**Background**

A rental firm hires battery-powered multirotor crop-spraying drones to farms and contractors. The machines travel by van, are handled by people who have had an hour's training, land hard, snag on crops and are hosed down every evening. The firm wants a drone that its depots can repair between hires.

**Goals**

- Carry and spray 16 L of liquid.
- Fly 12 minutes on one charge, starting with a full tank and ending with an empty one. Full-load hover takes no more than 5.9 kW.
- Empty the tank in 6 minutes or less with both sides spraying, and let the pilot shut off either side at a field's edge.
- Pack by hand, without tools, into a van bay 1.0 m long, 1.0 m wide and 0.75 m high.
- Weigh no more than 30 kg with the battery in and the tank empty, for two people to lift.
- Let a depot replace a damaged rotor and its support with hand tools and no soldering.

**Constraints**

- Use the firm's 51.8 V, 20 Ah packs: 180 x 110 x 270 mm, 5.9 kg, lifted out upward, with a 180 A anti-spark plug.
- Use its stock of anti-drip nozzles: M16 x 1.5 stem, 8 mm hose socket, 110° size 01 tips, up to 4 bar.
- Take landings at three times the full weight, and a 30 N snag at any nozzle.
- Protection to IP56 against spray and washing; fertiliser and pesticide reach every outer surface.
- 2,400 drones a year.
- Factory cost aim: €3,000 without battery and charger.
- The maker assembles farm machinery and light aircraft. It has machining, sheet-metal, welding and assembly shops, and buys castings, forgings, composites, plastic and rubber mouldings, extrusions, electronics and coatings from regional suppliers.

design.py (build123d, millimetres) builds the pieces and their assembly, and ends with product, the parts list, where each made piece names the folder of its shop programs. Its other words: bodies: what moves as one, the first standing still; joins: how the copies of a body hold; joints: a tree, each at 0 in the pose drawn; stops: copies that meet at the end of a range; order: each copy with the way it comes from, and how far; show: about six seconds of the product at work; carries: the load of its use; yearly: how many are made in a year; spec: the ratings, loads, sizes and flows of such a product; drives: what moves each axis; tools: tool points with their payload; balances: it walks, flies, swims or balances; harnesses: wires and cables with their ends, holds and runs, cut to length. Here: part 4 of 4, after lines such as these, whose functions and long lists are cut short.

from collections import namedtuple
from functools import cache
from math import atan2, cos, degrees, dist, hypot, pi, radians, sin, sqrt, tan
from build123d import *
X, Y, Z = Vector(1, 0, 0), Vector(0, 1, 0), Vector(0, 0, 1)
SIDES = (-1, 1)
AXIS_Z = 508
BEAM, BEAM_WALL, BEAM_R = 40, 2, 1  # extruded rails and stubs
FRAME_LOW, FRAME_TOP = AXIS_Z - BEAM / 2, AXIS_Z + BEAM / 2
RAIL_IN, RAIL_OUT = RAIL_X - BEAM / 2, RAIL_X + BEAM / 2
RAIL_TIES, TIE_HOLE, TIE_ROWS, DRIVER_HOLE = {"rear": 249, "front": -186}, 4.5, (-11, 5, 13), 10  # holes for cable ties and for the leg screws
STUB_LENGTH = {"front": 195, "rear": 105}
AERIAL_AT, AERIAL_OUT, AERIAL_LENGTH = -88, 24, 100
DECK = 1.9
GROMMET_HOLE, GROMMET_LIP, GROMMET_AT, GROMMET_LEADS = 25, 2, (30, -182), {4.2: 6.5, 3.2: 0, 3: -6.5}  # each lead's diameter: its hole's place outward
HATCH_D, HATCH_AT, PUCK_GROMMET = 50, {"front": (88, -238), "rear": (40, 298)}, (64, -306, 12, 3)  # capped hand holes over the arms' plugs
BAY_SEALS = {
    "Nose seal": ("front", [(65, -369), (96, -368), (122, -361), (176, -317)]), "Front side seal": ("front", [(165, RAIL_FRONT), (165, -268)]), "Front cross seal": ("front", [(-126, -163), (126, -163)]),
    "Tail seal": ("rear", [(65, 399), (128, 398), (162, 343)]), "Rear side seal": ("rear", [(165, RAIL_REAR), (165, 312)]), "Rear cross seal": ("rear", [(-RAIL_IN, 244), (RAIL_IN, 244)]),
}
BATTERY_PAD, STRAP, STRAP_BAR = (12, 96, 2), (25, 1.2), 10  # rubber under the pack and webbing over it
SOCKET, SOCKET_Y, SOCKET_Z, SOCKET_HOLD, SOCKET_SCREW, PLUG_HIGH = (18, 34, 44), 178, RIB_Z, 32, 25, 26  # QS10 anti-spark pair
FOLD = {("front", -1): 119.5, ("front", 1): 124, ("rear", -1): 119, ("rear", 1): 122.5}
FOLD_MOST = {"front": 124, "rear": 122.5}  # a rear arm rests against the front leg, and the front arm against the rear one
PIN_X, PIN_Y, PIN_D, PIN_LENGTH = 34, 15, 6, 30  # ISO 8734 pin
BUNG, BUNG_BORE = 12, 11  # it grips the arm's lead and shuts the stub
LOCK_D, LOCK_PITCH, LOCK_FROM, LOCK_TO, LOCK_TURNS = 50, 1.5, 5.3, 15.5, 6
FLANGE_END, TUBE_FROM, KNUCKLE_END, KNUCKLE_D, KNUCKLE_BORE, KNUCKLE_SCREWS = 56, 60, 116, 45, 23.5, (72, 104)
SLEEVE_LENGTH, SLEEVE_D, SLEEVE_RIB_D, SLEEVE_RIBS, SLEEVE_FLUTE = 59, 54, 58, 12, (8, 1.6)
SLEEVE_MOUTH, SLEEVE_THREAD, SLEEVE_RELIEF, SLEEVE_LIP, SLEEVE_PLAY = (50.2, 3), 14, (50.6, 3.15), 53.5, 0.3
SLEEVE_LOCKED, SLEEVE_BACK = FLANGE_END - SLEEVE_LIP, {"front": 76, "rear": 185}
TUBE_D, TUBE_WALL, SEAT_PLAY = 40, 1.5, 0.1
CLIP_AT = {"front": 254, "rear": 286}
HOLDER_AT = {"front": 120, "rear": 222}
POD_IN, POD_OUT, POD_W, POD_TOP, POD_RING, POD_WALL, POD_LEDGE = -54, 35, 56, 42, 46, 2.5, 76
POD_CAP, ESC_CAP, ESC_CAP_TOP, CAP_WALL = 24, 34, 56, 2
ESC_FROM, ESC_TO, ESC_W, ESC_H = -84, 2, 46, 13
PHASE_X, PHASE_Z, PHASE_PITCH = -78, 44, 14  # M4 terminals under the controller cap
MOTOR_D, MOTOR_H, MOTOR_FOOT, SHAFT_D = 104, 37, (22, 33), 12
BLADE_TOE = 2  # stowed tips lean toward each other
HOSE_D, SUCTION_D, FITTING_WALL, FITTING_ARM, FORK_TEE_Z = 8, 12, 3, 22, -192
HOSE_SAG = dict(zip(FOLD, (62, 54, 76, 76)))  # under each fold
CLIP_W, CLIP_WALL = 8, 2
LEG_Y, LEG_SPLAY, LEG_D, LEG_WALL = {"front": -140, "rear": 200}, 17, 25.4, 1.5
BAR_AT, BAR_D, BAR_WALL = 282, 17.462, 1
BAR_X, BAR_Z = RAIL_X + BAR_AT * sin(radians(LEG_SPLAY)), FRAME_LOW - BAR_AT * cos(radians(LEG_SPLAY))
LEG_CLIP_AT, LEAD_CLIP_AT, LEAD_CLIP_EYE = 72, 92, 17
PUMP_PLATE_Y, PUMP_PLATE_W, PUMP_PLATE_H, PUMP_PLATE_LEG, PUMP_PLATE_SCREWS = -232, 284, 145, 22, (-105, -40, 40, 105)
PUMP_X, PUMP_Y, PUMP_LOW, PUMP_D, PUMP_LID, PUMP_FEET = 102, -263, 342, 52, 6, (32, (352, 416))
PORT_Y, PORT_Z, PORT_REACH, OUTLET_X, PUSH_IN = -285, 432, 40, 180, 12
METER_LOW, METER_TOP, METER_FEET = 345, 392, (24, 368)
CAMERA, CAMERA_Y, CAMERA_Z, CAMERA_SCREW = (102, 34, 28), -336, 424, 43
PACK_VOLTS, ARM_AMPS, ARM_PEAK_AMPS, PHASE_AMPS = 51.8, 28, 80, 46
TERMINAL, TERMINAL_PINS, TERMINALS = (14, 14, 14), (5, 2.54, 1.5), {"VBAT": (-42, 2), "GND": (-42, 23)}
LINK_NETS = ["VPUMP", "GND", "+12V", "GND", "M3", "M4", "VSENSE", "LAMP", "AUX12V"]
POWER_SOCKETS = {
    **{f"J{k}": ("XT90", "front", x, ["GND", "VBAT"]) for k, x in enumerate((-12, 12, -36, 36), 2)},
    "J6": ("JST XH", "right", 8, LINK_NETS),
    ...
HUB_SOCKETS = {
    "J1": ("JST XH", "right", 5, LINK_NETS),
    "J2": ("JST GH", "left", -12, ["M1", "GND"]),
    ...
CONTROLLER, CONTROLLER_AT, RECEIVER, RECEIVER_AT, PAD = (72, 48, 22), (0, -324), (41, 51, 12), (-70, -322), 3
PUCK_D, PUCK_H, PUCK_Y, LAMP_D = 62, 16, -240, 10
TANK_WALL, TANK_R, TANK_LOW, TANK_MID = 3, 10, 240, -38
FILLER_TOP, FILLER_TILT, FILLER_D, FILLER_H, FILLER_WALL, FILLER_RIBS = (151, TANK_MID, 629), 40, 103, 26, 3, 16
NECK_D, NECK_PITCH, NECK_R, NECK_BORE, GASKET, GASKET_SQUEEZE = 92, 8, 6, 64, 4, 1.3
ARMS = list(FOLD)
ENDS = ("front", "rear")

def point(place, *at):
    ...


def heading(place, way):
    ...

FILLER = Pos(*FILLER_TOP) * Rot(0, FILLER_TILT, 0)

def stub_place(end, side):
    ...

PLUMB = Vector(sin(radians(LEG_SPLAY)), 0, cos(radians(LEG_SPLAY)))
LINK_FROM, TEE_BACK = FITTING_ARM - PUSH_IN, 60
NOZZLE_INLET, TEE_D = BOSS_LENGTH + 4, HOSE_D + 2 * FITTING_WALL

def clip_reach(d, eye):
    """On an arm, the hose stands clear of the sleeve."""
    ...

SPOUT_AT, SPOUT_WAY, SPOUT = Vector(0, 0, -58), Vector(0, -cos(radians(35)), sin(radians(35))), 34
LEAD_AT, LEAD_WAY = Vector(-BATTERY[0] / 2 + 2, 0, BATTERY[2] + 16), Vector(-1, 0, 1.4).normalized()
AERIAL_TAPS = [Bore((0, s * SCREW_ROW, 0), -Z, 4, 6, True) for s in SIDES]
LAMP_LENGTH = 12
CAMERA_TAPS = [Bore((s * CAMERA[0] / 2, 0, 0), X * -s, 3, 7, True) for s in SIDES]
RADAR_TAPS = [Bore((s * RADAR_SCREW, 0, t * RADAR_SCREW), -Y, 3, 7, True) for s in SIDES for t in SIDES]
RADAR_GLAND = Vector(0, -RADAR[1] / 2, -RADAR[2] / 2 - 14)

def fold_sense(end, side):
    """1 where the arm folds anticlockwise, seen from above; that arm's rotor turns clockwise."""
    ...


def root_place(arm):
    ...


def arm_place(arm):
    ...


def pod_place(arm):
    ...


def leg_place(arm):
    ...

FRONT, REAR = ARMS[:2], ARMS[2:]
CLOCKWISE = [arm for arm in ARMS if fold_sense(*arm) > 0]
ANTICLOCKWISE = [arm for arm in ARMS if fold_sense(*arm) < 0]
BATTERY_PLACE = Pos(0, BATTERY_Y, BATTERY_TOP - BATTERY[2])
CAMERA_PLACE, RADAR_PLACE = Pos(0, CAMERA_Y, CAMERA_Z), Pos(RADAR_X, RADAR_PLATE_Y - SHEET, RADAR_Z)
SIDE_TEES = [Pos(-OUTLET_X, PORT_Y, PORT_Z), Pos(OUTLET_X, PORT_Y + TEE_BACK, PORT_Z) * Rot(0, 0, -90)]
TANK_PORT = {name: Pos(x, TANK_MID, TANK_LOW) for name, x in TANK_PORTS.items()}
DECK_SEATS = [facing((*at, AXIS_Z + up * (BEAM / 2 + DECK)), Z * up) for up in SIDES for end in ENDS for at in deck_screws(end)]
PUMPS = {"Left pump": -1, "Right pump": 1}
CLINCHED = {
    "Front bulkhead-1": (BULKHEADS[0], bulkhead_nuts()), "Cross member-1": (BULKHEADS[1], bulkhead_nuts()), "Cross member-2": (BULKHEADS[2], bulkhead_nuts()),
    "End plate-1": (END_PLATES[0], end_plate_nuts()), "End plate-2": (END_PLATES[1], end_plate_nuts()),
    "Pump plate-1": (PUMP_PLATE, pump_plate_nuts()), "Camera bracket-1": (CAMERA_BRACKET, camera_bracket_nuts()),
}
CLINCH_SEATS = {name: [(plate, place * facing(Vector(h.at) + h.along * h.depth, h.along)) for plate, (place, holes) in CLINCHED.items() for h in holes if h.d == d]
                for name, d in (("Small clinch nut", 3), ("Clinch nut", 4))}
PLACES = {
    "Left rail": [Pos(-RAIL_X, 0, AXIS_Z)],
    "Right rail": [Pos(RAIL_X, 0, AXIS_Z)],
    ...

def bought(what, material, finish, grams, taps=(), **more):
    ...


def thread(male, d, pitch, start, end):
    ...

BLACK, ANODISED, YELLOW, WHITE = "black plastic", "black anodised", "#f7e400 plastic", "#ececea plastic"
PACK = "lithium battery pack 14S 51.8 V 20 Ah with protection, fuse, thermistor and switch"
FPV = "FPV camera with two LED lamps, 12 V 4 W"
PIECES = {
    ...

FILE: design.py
    "Arm clip": bought("nylon hose clip for 40 mm tube and 8 mm hose", "PA6", BLACK, 3),
    "Leg clip": bought("nylon hose clip for 25.4 mm tube and 8 mm hose", "PA6", BLACK, 2),
    "Lead clip": bought("nylon cable clip for 25.4 mm tube and a 17 mm bundle", "PA6", BLACK, 3),
    "Rod clip": bought("nylon clip for 19 mm tube and 14 mm fitting", "PA6", BLACK, 2),
    "Rod plug": bought("ribbed rubber end plug for 19 mm tube", "rubber EPDM", "black rubber", 2),
    "Outlet valve": bought("tank outlet with strainer and stop cock, 12 mm", "PP", BLACK, 35),
    "Drain plug": bought("tank drain plug 16 mm", "PP", BLACK, 14),
    "Level sensor": bought("float level switch 16 mm, 5 V", "PP", BLACK, 22),
    "Inlet strainer": bought("filler basket strainer 68 mm", "PP", WHITE, 13),
    "Battery": bought(PACK, "PC-ABS", "#dcdde0 plastic", 5900),
    "Battery handle": bought(PACK, "TPE", "grey plastic", 20),
    "Battery socket": bought("QS10 anti-spark socket, 180 A, 400 A peak, 25 mm2 cups", "PA6", "#f0a818 plastic", 38),
    "Battery plug": bought("QS10 anti-spark plug, 180 A, 400 A peak, 25 mm2 cups", "PA6", BLACK, 38),
    "Battery strap": bought(f"two-piece polyester webbing strap {STRAP[0]} x {STRAP[1]} with looped ends and cam buckle, 1000 N", "fabric", "black fabric", 28, flexible=True),
    "Battery pad": bought("self-adhesive rubber strip {} x {} x {}".format(*BATTERY_PAD), "rubber EPDM", "black rubber", 2.6),
    "Power terminal": bought("tinned brass board terminal with M6 screw, 25 pins, 240 A", "brass", "tin", 24),
    "Flight controller": bought("potted spraying flight controller with IMU and barometer, 12 V 3 W", "aluminium", ANODISED, 90),
    "Receiver": bought("potted 2.4 GHz air unit: 12-channel receiver, telemetry modem and video transmitter, 5 V 1 W", "ABS", BLACK, 14),
    "Satellite puck": bought("GNSS antenna with compass, 5 V 0.5 W", "ABS", WHITE, 45),
    "Aerial": bought("2.4 GHz whip aerial with flange", "ABS", BLACK, 12, AERIAL_TAPS),
    "Status lamp": bought("LED status lamp 10 mm, 12 V 0.25 W", "PC", "red plastic", 3),
    "Camera": bought(FPV, "ABS", BLACK, 70, CAMERA_TAPS),
    "Camera lamp": bought(FPV, "PC", "white plastic", 2),
    "Radar": bought("24 GHz radar, 12 V 2 W, IP67", "PC", "#38383b plastic", 95, RADAR_TAPS),
}
PIECES["Hinge root"]["threads"] = thread(True, LOCK_D, LOCK_PITCH, (LOCK_FROM, 0, 0), (LOCK_TO, 0, 0))
PIECES["Lock sleeve"]["threads"] = thread(False, LOCK_D, LOCK_PITCH, (SLEEVE_MOUTH[1], 0, 0), (SLEEVE_THREAD, 0, 0))


# Bodies and joints

def copies(name, *picks):
    return [f"{name}-{k + 1}" for k in picks or range(len(PLACES[name]))]


def of(arm, *names):
    """The copies of these pieces on one arm or leg."""
    k = ARMS.index(arm)
    return [copy for name in names for n in [len(PLACES[name]) // len(ARMS)] for copy in copies(name)[k * n:(k + 1) * n]]


def one(arm, name):
    return of(arm, name)[0]


def called(arm):
    return f"{arm[0]} {'left' if arm[1] < 0 else 'right'}"


def tube_of(arm):
    return f"{arm[0].title()} arm tube-{SIDES.index(arm[1]) + 1}"


def rail_of(side):
    return "Left rail-1" if side < 0 else "Right rail-1"


def stub_of(arm):
    return f"{arm[0].title()} stub-{SIDES.index(arm[1]) + 1}"


def blades_of(arm):
    name, arms = ("Blade CW", CLOCKWISE) if arm in CLOCKWISE else ("Blade CCW", ANTICLOCKWISE)
    return copies(name, 2 * arms.index(arm), 2 * arms.index(arm) + 1)


def nuts_of(plate):
    return [nut for name, seats in CLINCH_SEATS.items() for nut, (host, _) in zip(copies(name), seats) if host == plate]


def place_of(copy):
    name, _, number = copy.rpartition("-")
    return PLACES[name][int(number) - 1]


STATOR_PARTS, BELL_PARTS = ("Motor base", "Motor stator", "Motor winding", "Motor bearing"), ("Motor bell", "Motor magnets")
NOZZLE_PARTS = ("Nozzle stem", "Nozzle body", "Nozzle cap")
DECK_PINS = dict(zip(copies("Deck pin"), [host for _ in SIDES for end in ENDS for host in (*map(rail_of, SIDES), *[stub_of((end, side)) for side in SIDES]) for _ in SIDES]))
BLADE_OPEN, BLADE_SWING = 90 + BLADE_TOE, 202  # until the root meets a hub screw
HOLDER_OFF = 740  # over the blades' tips and the open hinge, and clear of the rotors
UNFOLDED = {f"{called(arm)} fold": -FOLD[arm] for arm in ARMS}
SPREAD = {f"{called(arm)} blade {k}": BLADE_OPEN for arm in ARMS for k in (1, 2)}
bodies = {"frame": ["Left rail-1"], "filler cap": ["Filler cap-1", "Cap gasket-1", "Cap vent-1"]}
joints = [{"name": "filler", "type": "screw", "on": "frame", "moves": "filler cap", "at": FILLER_TOP, "axis": heading(FILLER, Z), "pitch": NECK_PITCH, "range": [0, 1080], "comes_out": True, "after": UNFOLDED}]
drives, stops = [], []
joins = [
    # The tank's shoulders lie on the rails, and the keepers under the rails hold it down; the strap draws the pack onto its pads
    ["Tank-1", "Left rail-1", "rests"], ["Tank-1", "Right rail-1", "rests"], ["Inlet strainer-1", "Tank-1", "rests"],
    *[[pad, "Cradle floor-1", "glue"] for pad in copies("Battery pad")], *[["Battery strap-1", other, "tie"] for other in (*copies("Cross member"), "Battery-1")],
    *[[pin, host, "press"] for pin, host in DECK_PINS.items()],
    *[[plug, rail_of(arm[1]), "snap"] for arm in ARMS for plug in of(arm, "Rail plug")], ["Rail plug-9", "End plate-1", "snap"],
    *[[seal, f"Lower {end} deck-1", "glue"] for name, (end, _) in BAY_SEALS.items() for seal in copies(name)],
    *[[terminal, "Power board-1", "solder"] for terminal in copies("Power terminal")],
    ["Cap vent-1", "Filler cap-1", "snap"], ["Cap gasket-1", "Filler cap-1", "press"], ["Battery plug-1", "Battery socket-1", "press"], ["Status lamp-1", "End plate-2", "glue"],
    *[[seal, "Tank-1", "snap"] for seal in copies("Tank seal")],
    *[[f"{unit}-1", seal, "press"] for unit, seal in zip(("Level sensor", "Outlet valve", "Drain plug"), copies("Tank seal"))],
    *[[ring, "Lower front deck-1", "snap"] for ring in copies("Grommet")], ["Puck grommet-1", "Upper front deck-1", "snap"],
    *[[cap, f"Upper {ENDS[k // 2]} deck-1", "snap"] for k, cap in enumerate(copies("Hatch cap"))],
    *[[pad, f"{other}-1", "glue"] for pad, pair in zip(copies("Damping pad"), (("Flight controller", "Lower front deck"), ("Receiver", "Lower front deck"), ("Satellite puck", "Upper front deck"))) for other in pair],
    *[[pad, ("End plate-1", "End plate-2", "Left rail-1", "Right rail-1")[k // 2], "glue"] for k, pad in enumerate(copies("Cover pad"))],
    *[[nut, plate, "press"] for plate in CLINCHED for nut in nuts_of(plate)],
    *[[foot, f"Skid-{k // 2 + 1}", "press"] for k, foot in enumerate(copies("Skid foot"))],
    *[[clamp, "Crossbar-1", "clamp"] for clamp in copies("Radar clamp")],
    *[[f"{link} link-{k}", other, "press"] for k, name in enumerate(PUMPS, 1) for link, other in (("Suction", "Divider-1"), ("Suction", f"{name}-1"), ("Delivery", f"{name}-1"))],
    ["Delivery link-1", "Side tee-1", "press"], ["Delivery link-2", "Elbow-2", "press"], ["Delivery link-3", "Elbow-2", "press"], ["Delivery link-3", "Side tee-2", "press"],
    ["Flow meter-1", "Divider-1", "press"], ["Meter union-1", "Elbow-1", "press"], ["Lead clip-1", one(REAR[0], "Leg"), "clamp"],
]

for arm in ARMS:
    name, end, axis, holder = called(arm), arm[0], heading(arm_place(arm), X), one(arm, "Blade holder")
    bodies[f"{name} arm"] = [tube_of(arm), *of(arm, "Hinge knuckle", "Fold spring", "Friction washer", "Tube liner", "Tube screw", "Parking bead", "Arm clip", "Motor pod", "Pod screw", "Pod pin",
                                              "Speed controller", "Pod cap", "Controller cap", "Cap screw", "Arm lamp", "Lamp lens", *STATOR_PARTS,
                                              "Motor screw", "Rod mount", "Mount bolt", "Mount nut", "Drop rod", "Rod plug", "Long branch", "Short branch", "Nozzle boss", *NOZZLE_PARTS, "Rod clip", "Fork tee")]
    bodies[f"{name} sleeve"] = of(arm, "Lock sleeve")
    bodies[f"{name} holder"] = [holder]
    bodies[f"{name} rotor"] = of(arm, *BELL_PARTS, "Hub plate", "Hub screw", "Hub bar", "Blade spring", "Blade pivot", "Pivot screw", "Pivot nut", "Blade washer")
    back = CLIP_AT[end] - CLIP_W / 2 - SLEEVE_LENGTH - SLEEVE_LOCKED - SLEEVE_BACK[end]  # pushed on past its bead, the sleeve meets the hose clip
    outer = {f"{called(('front', arm[1]))} fold": -FOLD["front", arm[1]]} if end == "rear" else {}
    inner = {f"{called(('rear', arm[1]))} fold": FOLD_MOST["rear"] - FOLD["rear", arm[1]]} if FOLD["rear", arm[1]] < FOLD_MOST["rear"] else {}
    joints += [
        # Swung by hand against its friction washers; in flight the sleeve holds it straight
        {"name": f"{name} fold", "type": "hinge", "on": "frame", "moves": f"{name} arm", "at": point(root_place(arm), PIN_X, PIN_Y, 0), "axis": Z * fold_sense(*arm),
         "range": [-FOLD[arm], FOLD_MOST[end] - FOLD[arm]], "holds_by": [of(arm, "Friction washer")[1], one(arm, "Hinge root")], "after": outer or inner},
        # Loose but captive on the tube, and parked in its bead's groove; its last turns run on the root's thread and clamp the knuckle, and the O-ring keeps it there
        {"name": f"{name} lock", "type": "turn-slide", "on": f"{name} arm", "moves": f"{name} sleeve", "at": arm_place(arm).position, "axis": axis,
         "range": {"slide": [-SLEEVE_BACK[end], back], "turn": [-360 * LOCK_TURNS, 0]}, "holds_by": of(arm, "Parking bead", "Lock sleeve"), "slack": True, "after": {**outer, f"{name} fold": -FOLD[arm]}},
        {"name": f"{name} holder", "type": "slide", "on": "frame", "moves": f"{name} holder", "at": place_of(holder).position, "axis": -axis, "range": [0, HOLDER_OFF], "loose": True},
        {"name": f"{name} rotor", "type": "hinge", "on": f"{name} arm", "moves": f"{name} rotor", "at": point(pod_place(arm), 0, 0, POD_TOP + MOTOR_H / 2), "axis": Z * -fold_sense(*arm), "after": {**UNFOLDED, **SPREAD}},
    ]
    stops += [{"joint": f"{name} fold", "at": -FOLD[arm], "between": of(arm, "Hinge knuckle", "Hinge root")}]
    # 100 N of thrust at 3000 rpm and 4 N m carries a quarter of the full craft; 8 N m gives 200 N at 4200 rpm
    drives += [{"joint": f"{name} rotor", "by": of(arm, "Motor stator", "Motor bell"), "rated": 4, "peak": 8, "speed": 25200}]
    for k, (s, copy) in enumerate(zip(SIDES, blades_of(arm))):
        bodies[f"{name} blade {k + 1}"] = [copy]
        joints += [{"name": f"{name} blade {k + 1}", "type": "hinge", "on": f"{name} rotor", "moves": f"{name} blade {k + 1}", "at": place_of(copy).position, "axis": Z * -s,
                    "range": [0, BLADE_SWING], "holds_by": [of(arm, "Blade washer")[k], copy], "after": UNFOLDED}]
    joins += [
        [tube_of(arm), one(arm, "Hinge knuckle"), "glue"], [one(arm, "Motor pod"), tube_of(arm), "clamp"], [one(arm, "Arm clip"), tube_of(arm), "clamp"], [*of(arm, "Hinge pin", "Hinge root"), "press"],
        [one(arm, "Tube liner"), tube_of(arm), "glue"], [*of(arm, "Speed controller", "Motor pod"), "glue"], [*of(arm, "Arm lamp", "Pod cap"), "glue"], [*of(arm, "Lamp lens", "Pod cap"), "glue"],
        [*of(arm, "Rod plug", "Drop rod"), "press"], [*of(arm, "Rod clip", "Drop rod"), "clamp"], [*of(arm, "Rod clip", "Fork tee"), "clamp"], [*of(arm, "Leg clip", "Leg"), "clamp"],
        *[[*of(arm, "Controller cap", seat), "glue"] for seat in ("Motor pod", "Motor base")],  # a bead of silicone round its rim keeps the phase terminals dry
        [one(arm, "Parking bead"), tube_of(arm), "glue"], [*of(arm, "Wire bung", "Hinge root"), "press"],
        *[[pin, one(arm, "Motor pod"), "press"] for pin in of(arm, "Pod pin")], *[[nut, one(arm, "Hub plate"), "press"] for nut in of(arm, "Pivot nut")],
        *[[limb, other, "weld"] for limb, boss in zip(of(arm, "Long branch", "Short branch"), of(arm, "Nozzle boss")) for other in (boss, one(arm, "Drop rod"))],  # TIG
    ]
for name in PUMPS:
    shaft, rotor = name.lower(), f"{name} rotor-1"
    bodies[f"{shaft} rotor"] = [rotor]
    joints += [{"name": shaft, "type": "hinge", "on": "frame", "moves": f"{shaft} rotor", "at": point(place_of(rotor), 0, 0, 30), "axis": Z}]
    drives += [{"joint": shaft, "by": [f"{name}-1", rotor], "rated": 0.15, "peak": 0.3, "speed": 18000}]


# Order of assembly

def put(names, way=Z, travel=50):
    """Steps that bring these copies in, each from that way in its own frame."""
    ways = {}
    for copy in copies(names) if isinstance(names, str) else names:
        ways.setdefault(tuple(round(v, 6) + 0.0 for v in heading(place_of(copy), way)), []).append(copy)
    return [{"put": group, "from": world, "travel": travel} for world, group in ways.items()]


def aside(name, steps, way, travel, **more):
    return [{"group": name, "steps": steps}, {"put": [f"@{name}"], "from": way, "travel": travel, **more}]


def clinched(plates, way):
    """Plates that take their clinch nuts on the press, and then come in."""
    return [step for plate in plates for step in aside(plate.lower().replace("-", " "), [*put([plate]), *put(nuts_of(plate), Z, 6)], way, 50)]


def arm_steps(arm):
    name, bolts, nuts = called(arm), of(arm, "Mount bolt"), of(arm, "Mount nut")
    fork = [*put(of(arm, "Drop rod")), *put(of(arm, "Long branch", "Short branch"), X), *put(of(arm, "Nozzle boss"), X), *put(of(arm, "Rod plug"), -Z, 20), *put(of(arm, "Rod clip"), Z, 160), *put(of(arm, "Fork tee"), -Z, 60)]
    root = [*put(of(arm, "Hinge root")), *put(of(arm, "Lock ring"), Z, 60), *put(of(arm, "Wire bung"), -Z, 20)]
    outward, along_stub = heading(arm_place(arm), X), heading(stub_place(*arm), X)
    steps = [
        *put([tube_of(arm)]), *put(of(arm, "Tube liner"), -X, 70), *put(of(arm, "Parking bead"), -Z, 220), *put(of(arm, "Hinge knuckle"), -X, 70), *put(of(arm, "Tube screw")),
        *put(of(arm, "Fold spring")), *put(of(arm, "Friction washer")), *aside(f"{name} root", root, -along_stub, 60), *put(of(arm, "Hinge pin")),
        *put(of(arm, "Lock sleeve"), X, 470), *put(of(arm, "Arm clip"), Z, 260), *put(of(arm, "Motor pod"), X, 100), *put(of(arm, "Pod pin"), -Z, 20), *put(of(arm, "Pod screw")),
        *put(of(arm, "Speed controller"), -X, 65), *put(of(arm, *STATOR_PARTS, *BELL_PARTS)), *put(of(arm, "Motor screw")), *put(of(arm, "Controller cap")), *put(of(arm, "Cap screw")[2:], Z, 45),
        *put(of(arm, "Rod mount"), -Z), *put(bolts[:1]), *put(nuts[:1]), *aside(f"{name} fork", fork, -Z, 50), *put(bolts[1:]), *put(nuts[1:]),
    ]
    lamp = [*put(of(arm, "Pod cap")), *put(of(arm, "Arm lamp")), *put(of(arm, "Lamp lens"))]
    return [*aside(f"{name} arm", steps, along_stub, 40), *put(of(arm, "Root screw")), *aside(f"{name} lamp", lamp, outward, 30), *put(of(arm, "Cap screw")[:2], Z, 30),
            *[step for k in (0, 1) for step in put(of(arm, *NOZZLE_PARTS)[k::2], -Z)]]


def rotor_steps(arm):
    """The propeller is built and balanced on the bench."""
    washers = of(arm, "Blade washer")
    steps = [*put(of(arm, "Hub plate")), *put(of(arm, "Pivot nut")), *put(of(arm, "Blade pivot")), *put(washers[:2]), *put(blades_of(arm)), *put(washers[2:]),
             *put(of(arm, "Blade spring")), *put(of(arm, "Hub bar"), -Z), *put(of(arm, "Pivot screw"))]
    return [*aside(f"{called(arm)} propeller", steps, Z, 50), *put(of(arm, "Hub screw"))]


LOWER_SCREWS, UPPER_SCREWS = copies("Deck screw")[:len(DECK_SEATS) // 2], copies("Deck screw")[len(DECK_SEATS) // 2:]
LOWER_PINS, UPPER_PINS = copies("Deck pin")[:len(DECK_PINS) // 2], copies("Deck pin")[len(DECK_PINS) // 2:]
RAIL_PINS, STUB_PINS = ([pin for pin in LOWER_PINS if host in DECK_PINS[pin]] for host in ("rail", "stub"))
order = [
    *put("Left rail"), *clinched(copies("Front bulkhead") + copies("Cross member"), X), *put("Right rail", X), *put("Bulkhead screw"),
    {"put": copies("Cradle post"), "from": -Z, "travel": 50}, *put(copies("Cradle screw")[:8]), *put("Cradle floor", -Z), *put(copies("Cradle screw")[8:]), *put("Battery pad"),
    *put("Leg socket", -PLUMB), *put("Leg screw", Z, 60), *put(copies("Rail plug")[:8]), *put(RAIL_PINS, -Z, 10), *put("Lower front deck", -Z), *put("Lower rear deck", -Z),
    *[step for arm in ARMS for step in aside(f"{called(arm)} stub", [*put([stub_of(arm)]), *put([pin for pin in STUB_PINS if DECK_PINS[pin] == stub_of(arm)], -Z, 10)], Z, 50)],
    *put("Deck post"), *clinched(copies("End plate"), Z), *put(LOWER_SCREWS, Z, 15), *put(["Rail plug-9"]), *put(UPPER_PINS, -Z, 10), *put("Grommet", -Z), *put("Cable gland", -Z), *put("Gland nut"),
    *put("Aerial", -Z), *put("Aerial screw"),
    *clinched(["Pump plate-1", "Camera bracket-1"], -Z), *put("Hanger screw"),
    *put(["Flow meter-1", "Meter union-1"], -Y, 130), *put(copies("Foot screw")[:2]), *put("Divider", Z, 20), *put("Suction link", Z, 150),
    *[step for name, side in PUMPS.items() for step in put([f"{name}-1", f"{name} rotor-1", f"{name} shield-1"], X * side, 90)], *put("Head screw"), *put(copies("Foot screw")[2:]),
    *put(copies("Delivery link")[:2], -Z), *put("Elbow", -X), *put(["Delivery link-3"], -Z, 20), *put("Side tee", -X, 20),
    {"put": ["Camera-1", *copies("Camera lamp")], "from": -Y, "travel": 60}, *put("Camera screw", Z, 15),
    *put("Standoff"), *put(copies("Board screw")[:8], Z, 15), {"put": ["Status lamp-1"], "path": [Y * -30, Z * 50]}, *put("Hub board"),
    {"group": "power board", "steps": [*put("Power board"), *put("Power terminal")]}, {"put": ["@power board"], "path": [Z * 5, Y * -8, Z * 45]}, *put(copies("Board screw")[8:]),
    *put(copies("Damping pad")[:2]), *put("Flight controller"), *put("Receiver"), *put("Battery socket", Y), *put("Socket holder", Y), *put("Holder screw"),
    *put("Leg", -Z), *put("Leg bolt", Z, 42), *put("Leg nut", Z, 15), *put("Leg clip", -Z, 430), *put("Lead clip", -Z, 410),
    *aside("radar bar", [*put(["Crossbar-1"]), *put(["Radar clamp-1"], -Z, 200), *put(["Radar clamp-2"], Z, 200), *put("Clamp screw"), *put("Radar plate"), *put(copies("Radar screw")[:4]),
                         *put("Radar", -Y), *put(copies("Radar screw")[4:])], -Y, 60),
    *put(["Crossbar-2"], Y), *put("Wide tee"), *put("Narrow tee"), *put("Skid", -Z), *put("Skid tee"), *put("Tee bolt"), *put("Tee nut"), *put("Skid foot"),
    *[step for arm in REAR + FRONT for step in arm_steps(arm)],
    *put([seal for name in BAY_SEALS for seal in copies(name)]), *put("Upper front deck"), *put("Upper rear deck"), *put(UPPER_SCREWS),
    *put("Puck grommet", -Z), *put(["Damping pad-3"]), *put("Satellite puck"), *put("Hatch cap", -Z),
    *aside("tank", [*put("Tank"), *put("Tank seal", -Z), *put(["Level sensor-1", "Outlet valve-1", "Drain plug-1"], -Z, 60), *put("Inlet strainer")], Z, 400),
    *put("Tank keeper", X, 20), *put("Keeper screw", Z, 15),
    *aside("filler cap", [*put("Filler cap"), *put("Cap vent"), *put("Cap gasket", -Z)], heading(FILLER, Z), 24, lead=NECK_PITCH, at=FILLER_TOP),
    *put("Cover pad", Z, 10), *put("Canopy", Z, 140), *put("Rear cover", Z, 140), *put("Cover screw", Z, 15),
    *put(["Battery-1", "Battery handle-1"], Z, 300), {"put": ["Battery strap-1"], "in_place": "threaded"}, *put("Battery plug"),
    *[step for arm in REAR + FRONT for step in rotor_steps(arm)],
    *[{"put": of(arm, "Blade holder"), "from": heading(arm_place(arm), -X), "travel": 260} for arm in ARMS],
]

# Wiring
#   VBAT    51.8 V; 54 A in hover empty, 114 A full, 320 A for seconds: pack, QS10 plug (pulled once the rotors have stopped), AWG4 through glands to M6 terminals, power board,
#           XT90 and AWG10 to each speed controller (28 A, 80 A peak), AWG10 on M4 terminals to its motor (46 A, 92 A peak)
#   VPUMP   51.8 V, 2.4 A: 4 A fuse on the power board, link, hub board, both pumps with their own controllers
#   +12V    0.45 A, for flight: its own fuse and 1 A converter on the power board, link, hub board; flight controller with the status lamp, 5 V converter. It never leaves the frame
#   AUX12V  0.5 A: a second fuse and 1 A converter, link, hub board; radar and camera, each behind a resetting fuse
#   +5V     0.25 A: converter on the hub board; air unit (control up, telemetry and video down), flow meter behind a resetting fuse, level switch behind 10 k
#   The flight controller feeds the satellite puck, each speed controller its arm lamp
#   M1 to M4, PUMP1, PUMP2: pulse-width demands from the flight controller; without pulses each drive stops
#   An arm comes off by its eight root screws, once its two plugs are pulled under the nearest hatch cap

def lead(copy, at, out, **more):
    return {"on": copy, "by": "lead", "at": at, "out": out, **more}


def socket(board, ref):
    return {"board": f"{board} board-1", "ref": ref}


def tie(copy, at, along):
    return {"tie": copy, "at": at, "along": along}


def rail_ties(side, z, d):
    """A bundle of that diameter, inside a rail against its inner wall."""
    return {name: tie(rail_of(side), (side * (RAIL_IN + BEAM_WALL + d / 2), y, z), -Y) for name, y in RAIL_TIES.items()}


def braided(*via):
    return {"via": list(via), "cover": "braid"}


def straight(nets, start, end, size, amps=0.05):
    """One wire for each pin, to the pin of the same number; the first two carry the supply."""
    colours = ["red", "black", "white", "yellow", "blue", "green", "orange", "violet", "grey", "brown"]
    return [[net, f"{start}.{k}", f"{end}.{k}", f"{size} {'black' if net == 'GND' else colours[k - 1]}", amps if k < 3 else 0.01] for k, net in enumerate(nets, 1) if net]


def cored(ref, unit, d, mm2, amps):
    cores = [[net, start[1:], end[1:], colour.strip(), load] for net, start, end, colour, load in straight(HUB_SOCKETS[ref][3], "", "", "", amps)]
    return {"kind": f"{len(cores)}x{mm2} cable", "d": d, "from": ref, "to": unit, "cores": cores}


def round_fold(arm, r, z=0, steps=(0.15, 0.5, 0.85)):
    """Points on an arc about a fold's pin, from the stub to the arm."""
    sense = fold_sense(*arm)
    return [point(stub_place(*arm) * Pos(PIN_X, sense * PIN_Y, z) * Rot(0, 0, sense * FOLD[arm] * s), 0, -sense * r, 0) for s in steps]


FEED_Z, LINK_Z, FEED_PLUG = AXIS_Z - 2, AXIS_Z + 9.5, (138, -234)


def feed_wires(start, end, pins=(2, 1)):
    return [["VBAT", f"{start}.2", f"{end}.{pins[0]}", "AWG10 silicone red", ARM_AMPS], ["GND", f"{start}.1", f"{end}.{pins[1]}", "AWG10 silicone black", ARM_AMPS]]


def feed_plug(side, out, mate):
    return {"by": "XT90", "at": (side * FEED_PLUG[0], FEED_PLUG[1], FEED_Z), "out": out, "row": Z, "mates": mate}


def feed_harness(arm):
    """From the power board through a rail to a front arm's plug; conduit carries it over the bulkheads' screws."""
    side, name = arm[1], called(arm).capitalize()
    return {
        "name": f"{name} feed", "after": "Holder screw-1",
        "ends": {"power": socket("Power", f"J{ARMS.index(arm) + 2}"), "arm": feed_plug(side, Y, f"{name} arm.power")},
        "holds": rail_ties(side, FEED_Z, 16.4),
        "runs": [braided("power", 174, (side * 36, 266, 500), (side * 90, 278, 498), (side * 126, 276, 503), "rear"), {"via": ["rear", 436, "front"], "cover": "conduit 12"}, braided("front", 28, "arm")],
        "wires": feed_wires("power", "arm"),
    }


def arm_harness(arm):
    (end, side), k, sense, name = arm, ARMS.index(arm), fold_sense(*arm), called(arm).capitalize()
    stub, limb, pod, esc = stub_place(*arm), arm_place(arm), pod_place(arm), one(arm, "Speed controller")
    bung, mouth = one(arm, "Wire bung"), point(stub, -STUB_LENGTH[end], 0, 0)
    holds = {"bung": {"by": bung, "at": point(place_of(bung), 0, 0, BUNG / 2), "along": heading(stub, X)},
             "tube": {"by": "glue", "on": tube_of(arm), "at": point(pod, 10, 0, -12.5), "along": heading(pod, X)}}  # a bead of silicone
    if end == "front":
        power, demand = feed_plug(side, -Y, f"{name} feed.arm"), socket("Hub", f"J{k + 2}")
        feed, signal = [196], [248, (side * 100, -256, 508), mouth + Vector(-side * 6, -6, 6), point(stub, -120, -side * 8, 7)]
    else:
        power, demand = socket("Power", f"J{k + 2}"), socket("Power", f"J{k + 5}")
        feed, signal = [195, (side * 56, 270, 514), (side * 86, 280, 514), mouth], [155, (side * 84, 326, 503), (side * 96, 304, 503), mouth + Vector(-side * 4, 7, -4)]
    fold = [point(stub, LOCK_TO, 0, 0), *round_fold(arm, 15), point(limb, FLANGE_END, -2 * sense, 0), point(limb, KNUCKLE_END, 0, -8), point(limb, 230, 0, 9)]
    return {
        "name": f"{name} arm", "after": of(arm, "Root screw")[-1],
        "ends": {"power": power, "demand": demand, "esc": lead(esc, point(pod, ESC_TO, -2, 30), heading(pod, X), row=heading(pod, Y), pitch=4)},
        "holds": holds,
        "runs": [braided("power", *feed, "bung"), braided("demand", *signal, "bung"), braided("bung", {"front": 514, "rear": 562}[end], *fold, "tube"), ["tube", 115, point(pod, 38, 0, -6), point(pod, 49, -1, 11), point(pod, 36, -2, 29), "esc"]],
        "wires": [*feed_wires("power", "esc", (1, 4)), [f"M{k + 1}", "demand.1", "esc.2", "AWG26 white", 0.01], ["GND", "demand.2", "esc.3", "AWG26 black", 0.01]],
    }


def drive_harnesses(arm):
    pod, esc, name = pod_place(arm), one(arm, "Speed controller"), called(arm).capitalize()
    out, row = heading(pod, X), heading(pod, Y)
    return [
        *[{"name": f"{name} phase {phase}", "after": one(arm, "Motor screw"),
           "ends": {"motor": lead(one(arm, "Motor base"), point(pod, POD_IN, k * PHASE_PITCH, PHASE_Z + 2.7), -out), "esc": lead(esc, point(pod, PHASE_X, k * PHASE_PITCH, PHASE_Z), out, row=Z, by="ring M4")},
           "runs": [["motor", 13, "esc"]],
           "wires": [[f"{phase}{ARMS.index(arm) + 1}", "motor.1", "esc.1", f"AWG10 silicone {colour}", PHASE_AMPS]]} for k, phase, colour in zip((-1, 0, 1), "UVW", ("blue", "yellow", "orange"))],
        {"name": f"{name} lamp", "after": of(arm, "Root screw")[-1],
         "ends": {"esc": lead(esc, point(pod, ESC_TO, -19, 30), out, row=row), "lamp": lead(one(arm, "Arm lamp"), point(pod, POD_OUT + POD_CAP - CAP_WALL, -11, 4), -out, row=row, by="solder")},
         "runs": [["esc", 90, point(pod, 36, -19, 31), point(pod, 44, -13, 18), "lamp"]],
         "wires": straight(["LED+", "LED-"], "esc", "lamp", "AWG28", 0.2)},
    ]


def in_grommet(ref, d):
    """Where the lead from one of the hub board's rear sockets is gripped as it passes the deck."""
    ring = copies("Grommet")[HUB_SOCKETS[ref][2] > 0]
    return {"by": ring, "at": point(place_of(ring), GROMMET_LEADS[d], 0, DECK / 2), "along": -Z}


def unit_harness(name, ref, unit, inside, outside, *cable):
    """A sheathed lead from the hub board to a unit under the nose."""
    return {"name": name, "after": "Holder screw-1", "ends": {ref: {**socket("Hub", ref), "keyed": "label"}, "unit": unit}, "holds": {"deck": in_grommet(ref, cable[0])},
            "runs": [[ref, inside, "deck", *outside, "unit"]], "cables": [cored(ref, "unit", *cable)]}


def sensor_harness():
    """Radar and level switch: behind the front left leg and the crossbar."""
    leg, behind = leg_place(FRONT[0]), LEG_Y["front"] + BAR_D / 2 + 3
    return {
        "name": "Sensors", "after": "Skid foot-1",
        "ends": {"J9": socket("Hub", "J9"), "J11": socket("Hub", "J11"), "radar": lead("Radar-1", point(RADAR_PLACE, *RADAR_GLAND), -Z),
                 "level": lead("Level sensor-1", point(TANK_PORT["level"], 0, -15, -14), -Y, by="M5 2", after="@tank")},
        "holds": {"radar hole": in_grommet("J9", 3.2), "level hole": in_grommet("J11", 3), "under deck": {"at": (-36, -176, 455), "along": (-1, 0.3, -1)},
                  **{name: tie("Leg-1", point(leg, 0, -LEG_D / 2 - 3, -at), heading(leg, -Z)) for name, at in (("leg", 130), ("knee", 220))},
                  **{name: tie("Crossbar-1", (x, behind, BAR_Z), X) for name, x in (("bar", -150), ("clamp", -72))}},
        "runs": [["J9", 35, "radar hole", 36, "under deck", 205, (-110, -160, 436), (-152, -130, 420), "leg", 92, "knee", 124, (-210, -116, 240), (-186, -110, 232), "bar", 80, "clamp", 165, (-44, -112, 208), (-16, -134, 170), (-10, -162, 142), "radar"],
                 ["J11", 36, "level hole", 38, "under deck"], ["bar", 98, (-100, -120, 222), "level"]],
        "cables": [cored("J9", "radar", 3.2, 0.08, 0.17), cored("J11", "level", 3, 0.08, 0.01)],
    }


def main_harness():
    """Clipped to the rear left leg; each wire is clamped in its gland and bolted to its terminal."""
    terminals, glands = dict(zip(TERMINALS, copies("Power terminal"))), dict(zip(TERMINALS, copies("Cable gland")))
    return {
        "name": "Main lead", "after": "Skid foot-1",
        "ends": {"socket": lead("Battery socket-1", (SOCKET_X, SOCKET_Y, SOCKET_Z - SOCKET[2] / 2), -Z, row=Y, pitch=SOCKET_PITCH),
                 **{net: lead(copy, point(place_of(copy), 0, 0, TERMINAL[2]), -X, row=Z, by="ring M6", fitted_in_place=True) for net, copy in terminals.items()}},
        "holds": {"leg": {"by": "Lead clip-1", "at": point(place_of("Lead clip-1"), clip_reach(LEG_D, LEAD_CLIP_EYE), 0, 0), "along": Y}, "fork": {"at": (-122, 300, 402), "along": (0.3, 1, 0.2)},
                  **{f"{net} gland": {"by": copy, "at": point(place_of(copy), 0, 0, -20), "along": Z} for net, copy in glands.items()}},
        "runs": [braided("socket", 137, (-170, 160, 440), (-156, 158, 404), "leg", 108, "fork"), ["fork", 88, "VBAT gland", 100, "VBAT"], ["fork", 115, "GND gland", 82, "GND"]],
        "wires": [[net, f"socket.{k}", f"{net}.1", f"AWG4 silicone {colour}", MAIN_AMPS] for k, net, colour in ((1, "VBAT", "red"), (2, "GND", "black"))],
    }


def hose(name, start, end, run, holds=None, d=HOSE_D):
    ends = {key: {"on": copy, "by": "fitting", "at": at, "out": out} for key, (copy, at, out) in (("in", start), ("out", end))}
    kind = f"{'clear' if d == HOSE_D else 'black'} PU hose {d}x{d * 2 // 3}"
    return {"name": name, "after": "@tank", "ends": ends, "holds": holds or {}, "runs": [["in", *run, "out"]], "cables": [{"kind": kind, "d": d, "from": "in", "to": "out"}]}


def port(copy, way, reach=FITTING_ARM):
    return copy, point(place_of(copy), *(way * reach)), heading(place_of(copy), way)


def eye(copy, d):
    return {"by": copy, "at": point(place_of(copy), clip_reach(d, HOSE_D), 0, 0), "along": heading(place_of(copy), Z if d == TUBE_D else Y)}


def arm_hoses(arm):
    (end, side), name, tee = arm, called(arm).capitalize(), one(arm, "Fork tee")
    stub, limb, pod, source = stub_place(*arm), arm_place(arm), pod_place(arm), f"Side tee-{SIDES.index(side) + 1}"
    holds, sag = {"arm": eye(one(arm, "Arm clip"), TUBE_D)}, HOSE_SAG[arm]
    under_stub = point(stub, -24, fold_sense(*arm) * 10, -sag)
    if end == "front":
        start, feed = port(source, -X if side < 0 else Y), [404 if side < 0 else 452, (side * 246, -300, 448), under_stub]
    else:
        holds |= {leg: eye(one((leg, side), "Leg clip"), LEG_D) for leg in ENDS}
        start, feed = port(source, Y if side < 0 else -X), [130 if side < 0 else 66, "front", 350, "rear", 470, under_stub]
    loop = [point(limb, 40, 22 * fold_sense(*arm), -sag), point(limb, 70, -12 * fold_sense(*arm), -sag), point(limb, HOLDER_AT[end], 0, -min(sag + 4, 64))]
    hoses = [hose(f"{name} hose", start, port(tee, Z), [*feed, *loop, "arm", {"front": 260, "rear": 280}[end], point(pod, -70, -fold_sense(*arm) * 14, -62)], holds)]
    for stem, way, which, length in zip(of(arm, "Nozzle stem"), (-X, X), ("inner", "outer"), (225, 95)):
        hoses.append(hose(f"{name} {which} nozzle", port(tee, way), port(stem, Z, NOZZLE_INLET), [length]))
    return hoses


CONTROLLER_BACK, CONTROLLER_Z, RECEIVER_Z = CONTROLLER_AT[1] + CONTROLLER[1] / 2, FRAME_LOW + PAD + 12, FRAME_LOW + PAD + 6
SOCKET_X, SOCKET_PITCH = -RAIL_OUT - SOCKET[0] / 2, 15
MAIN_AMPS, LINK_AMPS = 4 * ARM_AMPS + 2, {"VPUMP": 2.4, "GND": 1.7, "+12V": 0.45, "AUX12V": 0.5}
harnesses = [
    {"name": "Battery lead",
     "ends": {"pack": lead("Battery-1", point(BATTERY_PLACE, *LEAD_AT), LEAD_WAY, row=Y, pitch=SOCKET_PITCH), "plug": lead("Battery plug-1", (SOCKET_X, SOCKET_Y, SOCKET_Z + SOCKET[2] / 2 + PLUG_HIGH), Z, row=Y, pitch=SOCKET_PITCH)},
     "runs": [{"via": ["pack", 155, (-140, SOCKET_Y, 622), "plug"], "cover": "spiral"}],
     "wires": straight(["VBAT", "GND"], "pack", "plug", "AWG4 silicone", MAIN_AMPS)},
    main_harness(),
    {"name": "Link", "after": "Holder screw-1", "ends": {"power": socket("Power", "J6"), "hub": socket("Hub", "J1")},
     "holds": rail_ties(1, LINK_Z, 7),
     "runs": [braided("power", 150, (90, 345, 514), (96, 305, 522), (122, 280, 521), "rear", 436, "front", 105, (122, -226, 519), "hub")],
     "wires": [[*wire[:4], LINK_AMPS.get(wire[0], 0.02)] for wire in straight(LINK_NETS, "power", "hub", "AWG22")]},
    {"name": "Status lamp", "after": "Holder screw-1", "ends": {"power": socket("Power", "J9"), "lamp": lead("Status lamp-1", point(place_of("Status lamp-1"), 0, 0, LAMP_LENGTH), -Y, row=X)},
     "runs": [["power", 115, (-76, 366, 511), (-56, 374, 520), (-12, 374, 516), "lamp"]], "wires": straight(POWER_SOCKETS["J9"][3], "power", "lamp", "AWG28", 0.02)},
    *[{"name": name, "after": "Holder screw-1", "runs": [["hub", length, "unit"]], "wires": straight(HUB_SOCKETS[ref][3], "hub", "unit", "AWG28", amps),
       "ends": {"hub": socket("Hub", ref), "unit": {"on": unit, "by": f"JST GH {len(HUB_SOCKETS[ref][3])}", "at": at, "out": Y, "row": X}}}
      for name, ref, unit, at, length, amps in (("Controller outputs", "J4", "Flight controller-1", (20, CONTROLLER_BACK, CONTROLLER_Z), 32, 0.3), ("Controller inputs", "J5", "Flight controller-1", (-18, CONTROLLER_BACK, CONTROLLER_Z), 32, 0.01),
                                        ("Receiver", "J6", "Receiver-1", (RECEIVER_AT[0] + 8, RECEIVER_AT[1] + RECEIVER[1] / 2, RECEIVER_Z), 36, 0.2))],
    *[{"name": f"{called(arm).capitalize()} aerial", "after": "Holder screw-1",
       "ends": {"receiver": lead("Receiver-1", (RECEIVER_AT[0] + 6 * arm[1], RECEIVER_AT[1] + 20, FRAME_LOW + PAD + RECEIVER[2]), Z, by="U.FL", exit=Y, keyed="either socket will do"),
                "aerial": lead(f"Aerial-{k}", point(stub_place(*arm), AERIAL_AT, 0, -BEAM / 2), Z)},
       "runs": [["receiver", *way, point(stub_place(*arm), -STUB_LENGTH["front"], -arm[1] * 8, 6), point(stub_place(*arm), AERIAL_AT - 16, 0, 4), "aerial"]],
       "cables": [{"kind": "coax", "d": 1.13, "from": "receiver", "to": "aerial"}]}
      for k, arm, way in ((1, FRONT[0], [218, (-102, -268, 512)]), (2, FRONT[1], [368, (-48, -278, 518), (90, -272, 519)]))],
    {"name": "Satellite puck", "after": "Satellite puck-1",
     "ends": {"puck": lead("Satellite puck-1", (PUCK_D / 2, PUCK_Y, FRAME_TOP + DECK + PAD + 5), X),
              "unit": {"on": "Flight controller-1", "by": "JST GH 6", "at": (CONTROLLER[0] / 2, CONTROLLER_AT[1], CONTROLLER_Z), "out": X, "row": Y}},
     "holds": {"deck": {"by": "Puck grommet-1", "at": (*PUCK_GROMMET[:2], FRAME_TOP + DECK / 2), "along": -Z}},
     "runs": [["puck", 95, (58, -268, 546), "deck", 55, (62, -320, 507), "unit"]],
     "wires": straight(["GPS5V", "GND", "GPS_TX", "GPS_RX", "SCL", "SDA"], "puck", "unit", "AWG28", 0.1)},
    *[unit_harness(f"{name} pump", ref, lead(f"{name} pump-1", (side * (PUMP_X - PUMP_D / 2), PUMP_Y, PUMP_LOW + 8), X * -side), 38,
                   [195, (side * 38, -196, 456), (side * 42, PUMP_PLATE_Y, 440), (side * 48, -256, 400)], 4.2, 0.25, 1.2) for name, ref, side in (("Left", "J7", -1), ("Right", "J8", 1))],
    unit_harness("Camera", "J12", lead("Camera-1", point(CAMERA_PLACE, 28, CAMERA[1] / 2, -8), Y), 35, [170, (28, -198, 464), (26, PUMP_PLATE_Y, 446), (28, -278, 417)], 3.2, 0.08, 0.35),
    unit_harness("Flow meter", "J10", lead("Flow meter-1", (0, -254, METER_FEET[1] + 7), Z), 36, [150, (20, -196, 456), (16, PUMP_PLATE_Y, 436)], 3, 0.08, 0.02),
    sensor_harness(),
    *map(feed_harness, FRONT),
    *[harness for arm in ARMS for harness in (arm_harness(arm), *drive_harnesses(arm), *arm_hoses(arm))],
    hose("Suction hose", ("Outlet valve-1", point(TANK_PORT["outlet"], *(SPOUT_AT + SPOUT_WAY * (SPOUT - PUSH_IN))), SPOUT_WAY), port("Elbow-1", Y, LINK_FROM), [262], d=SUCTION_D),
]

product = {
    "name": "Four-rotor 16 L crop spraying drone",
    "yearly": 2400,
    "pieces": PIECES,
    "bodies": bodies,
    "joins": joins,
    "joints": joints,
    "stops": stops,
    "drives": drives,
    "balances": True,
    "tools": [{"on": "Tank-1", "at": [0, TANK_MID, 420], "payload_kg": 16}],
    "carries": [{"on": ["Tank-1"], "newtons": 160}],
    "harnesses": harnesses,
    "order": order,
    "show": [
        {"move": {f"{called(arm)} holder": HOLDER_OFF for arm in ARMS}, "seconds": 0.6},
        {"move": {f"{called(arm)} fold": -FOLD[arm] for arm in FRONT}, "seconds": 1},
        {"move": {f"{called(arm)} fold": -FOLD[arm] for arm in REAR}, "seconds": 1},
        {"move": {f"{called(arm)} lock.{way}": to for arm in ARMS for way, to in (("slide", -SLEEVE_BACK[arm[0]]), ("turn", -360 * LOCK_TURNS))}, "seconds": 0.8},
        {"move": SPREAD, "seconds": 0.8},
        {"move": {drive["joint"]: 1440 for drive in drives}, "seconds": 3, "steady": True},
    ],
    "spec": {"grams": 24000, "volts": 51.8, "watts": 5900, "ip": 56, "run_hours": 0.2,
             "flows": [{"of": "water", "in": point(FILLER, 0, 0, -60), "out": point(TANK_PORT["outlet"], *(SPOUT_AT + SPOUT_WAY * (SPOUT - 2))), "bore": 7},
                       *[{"of": "water", "bar": 4, "in": point(place_of("Elbow-1"), 0, FITTING_ARM - 2, 0), "out": point(tee, 2 - FITTING_ARM, 0, 0), "bore": 4} for tee in SIDE_TEES]]},
}
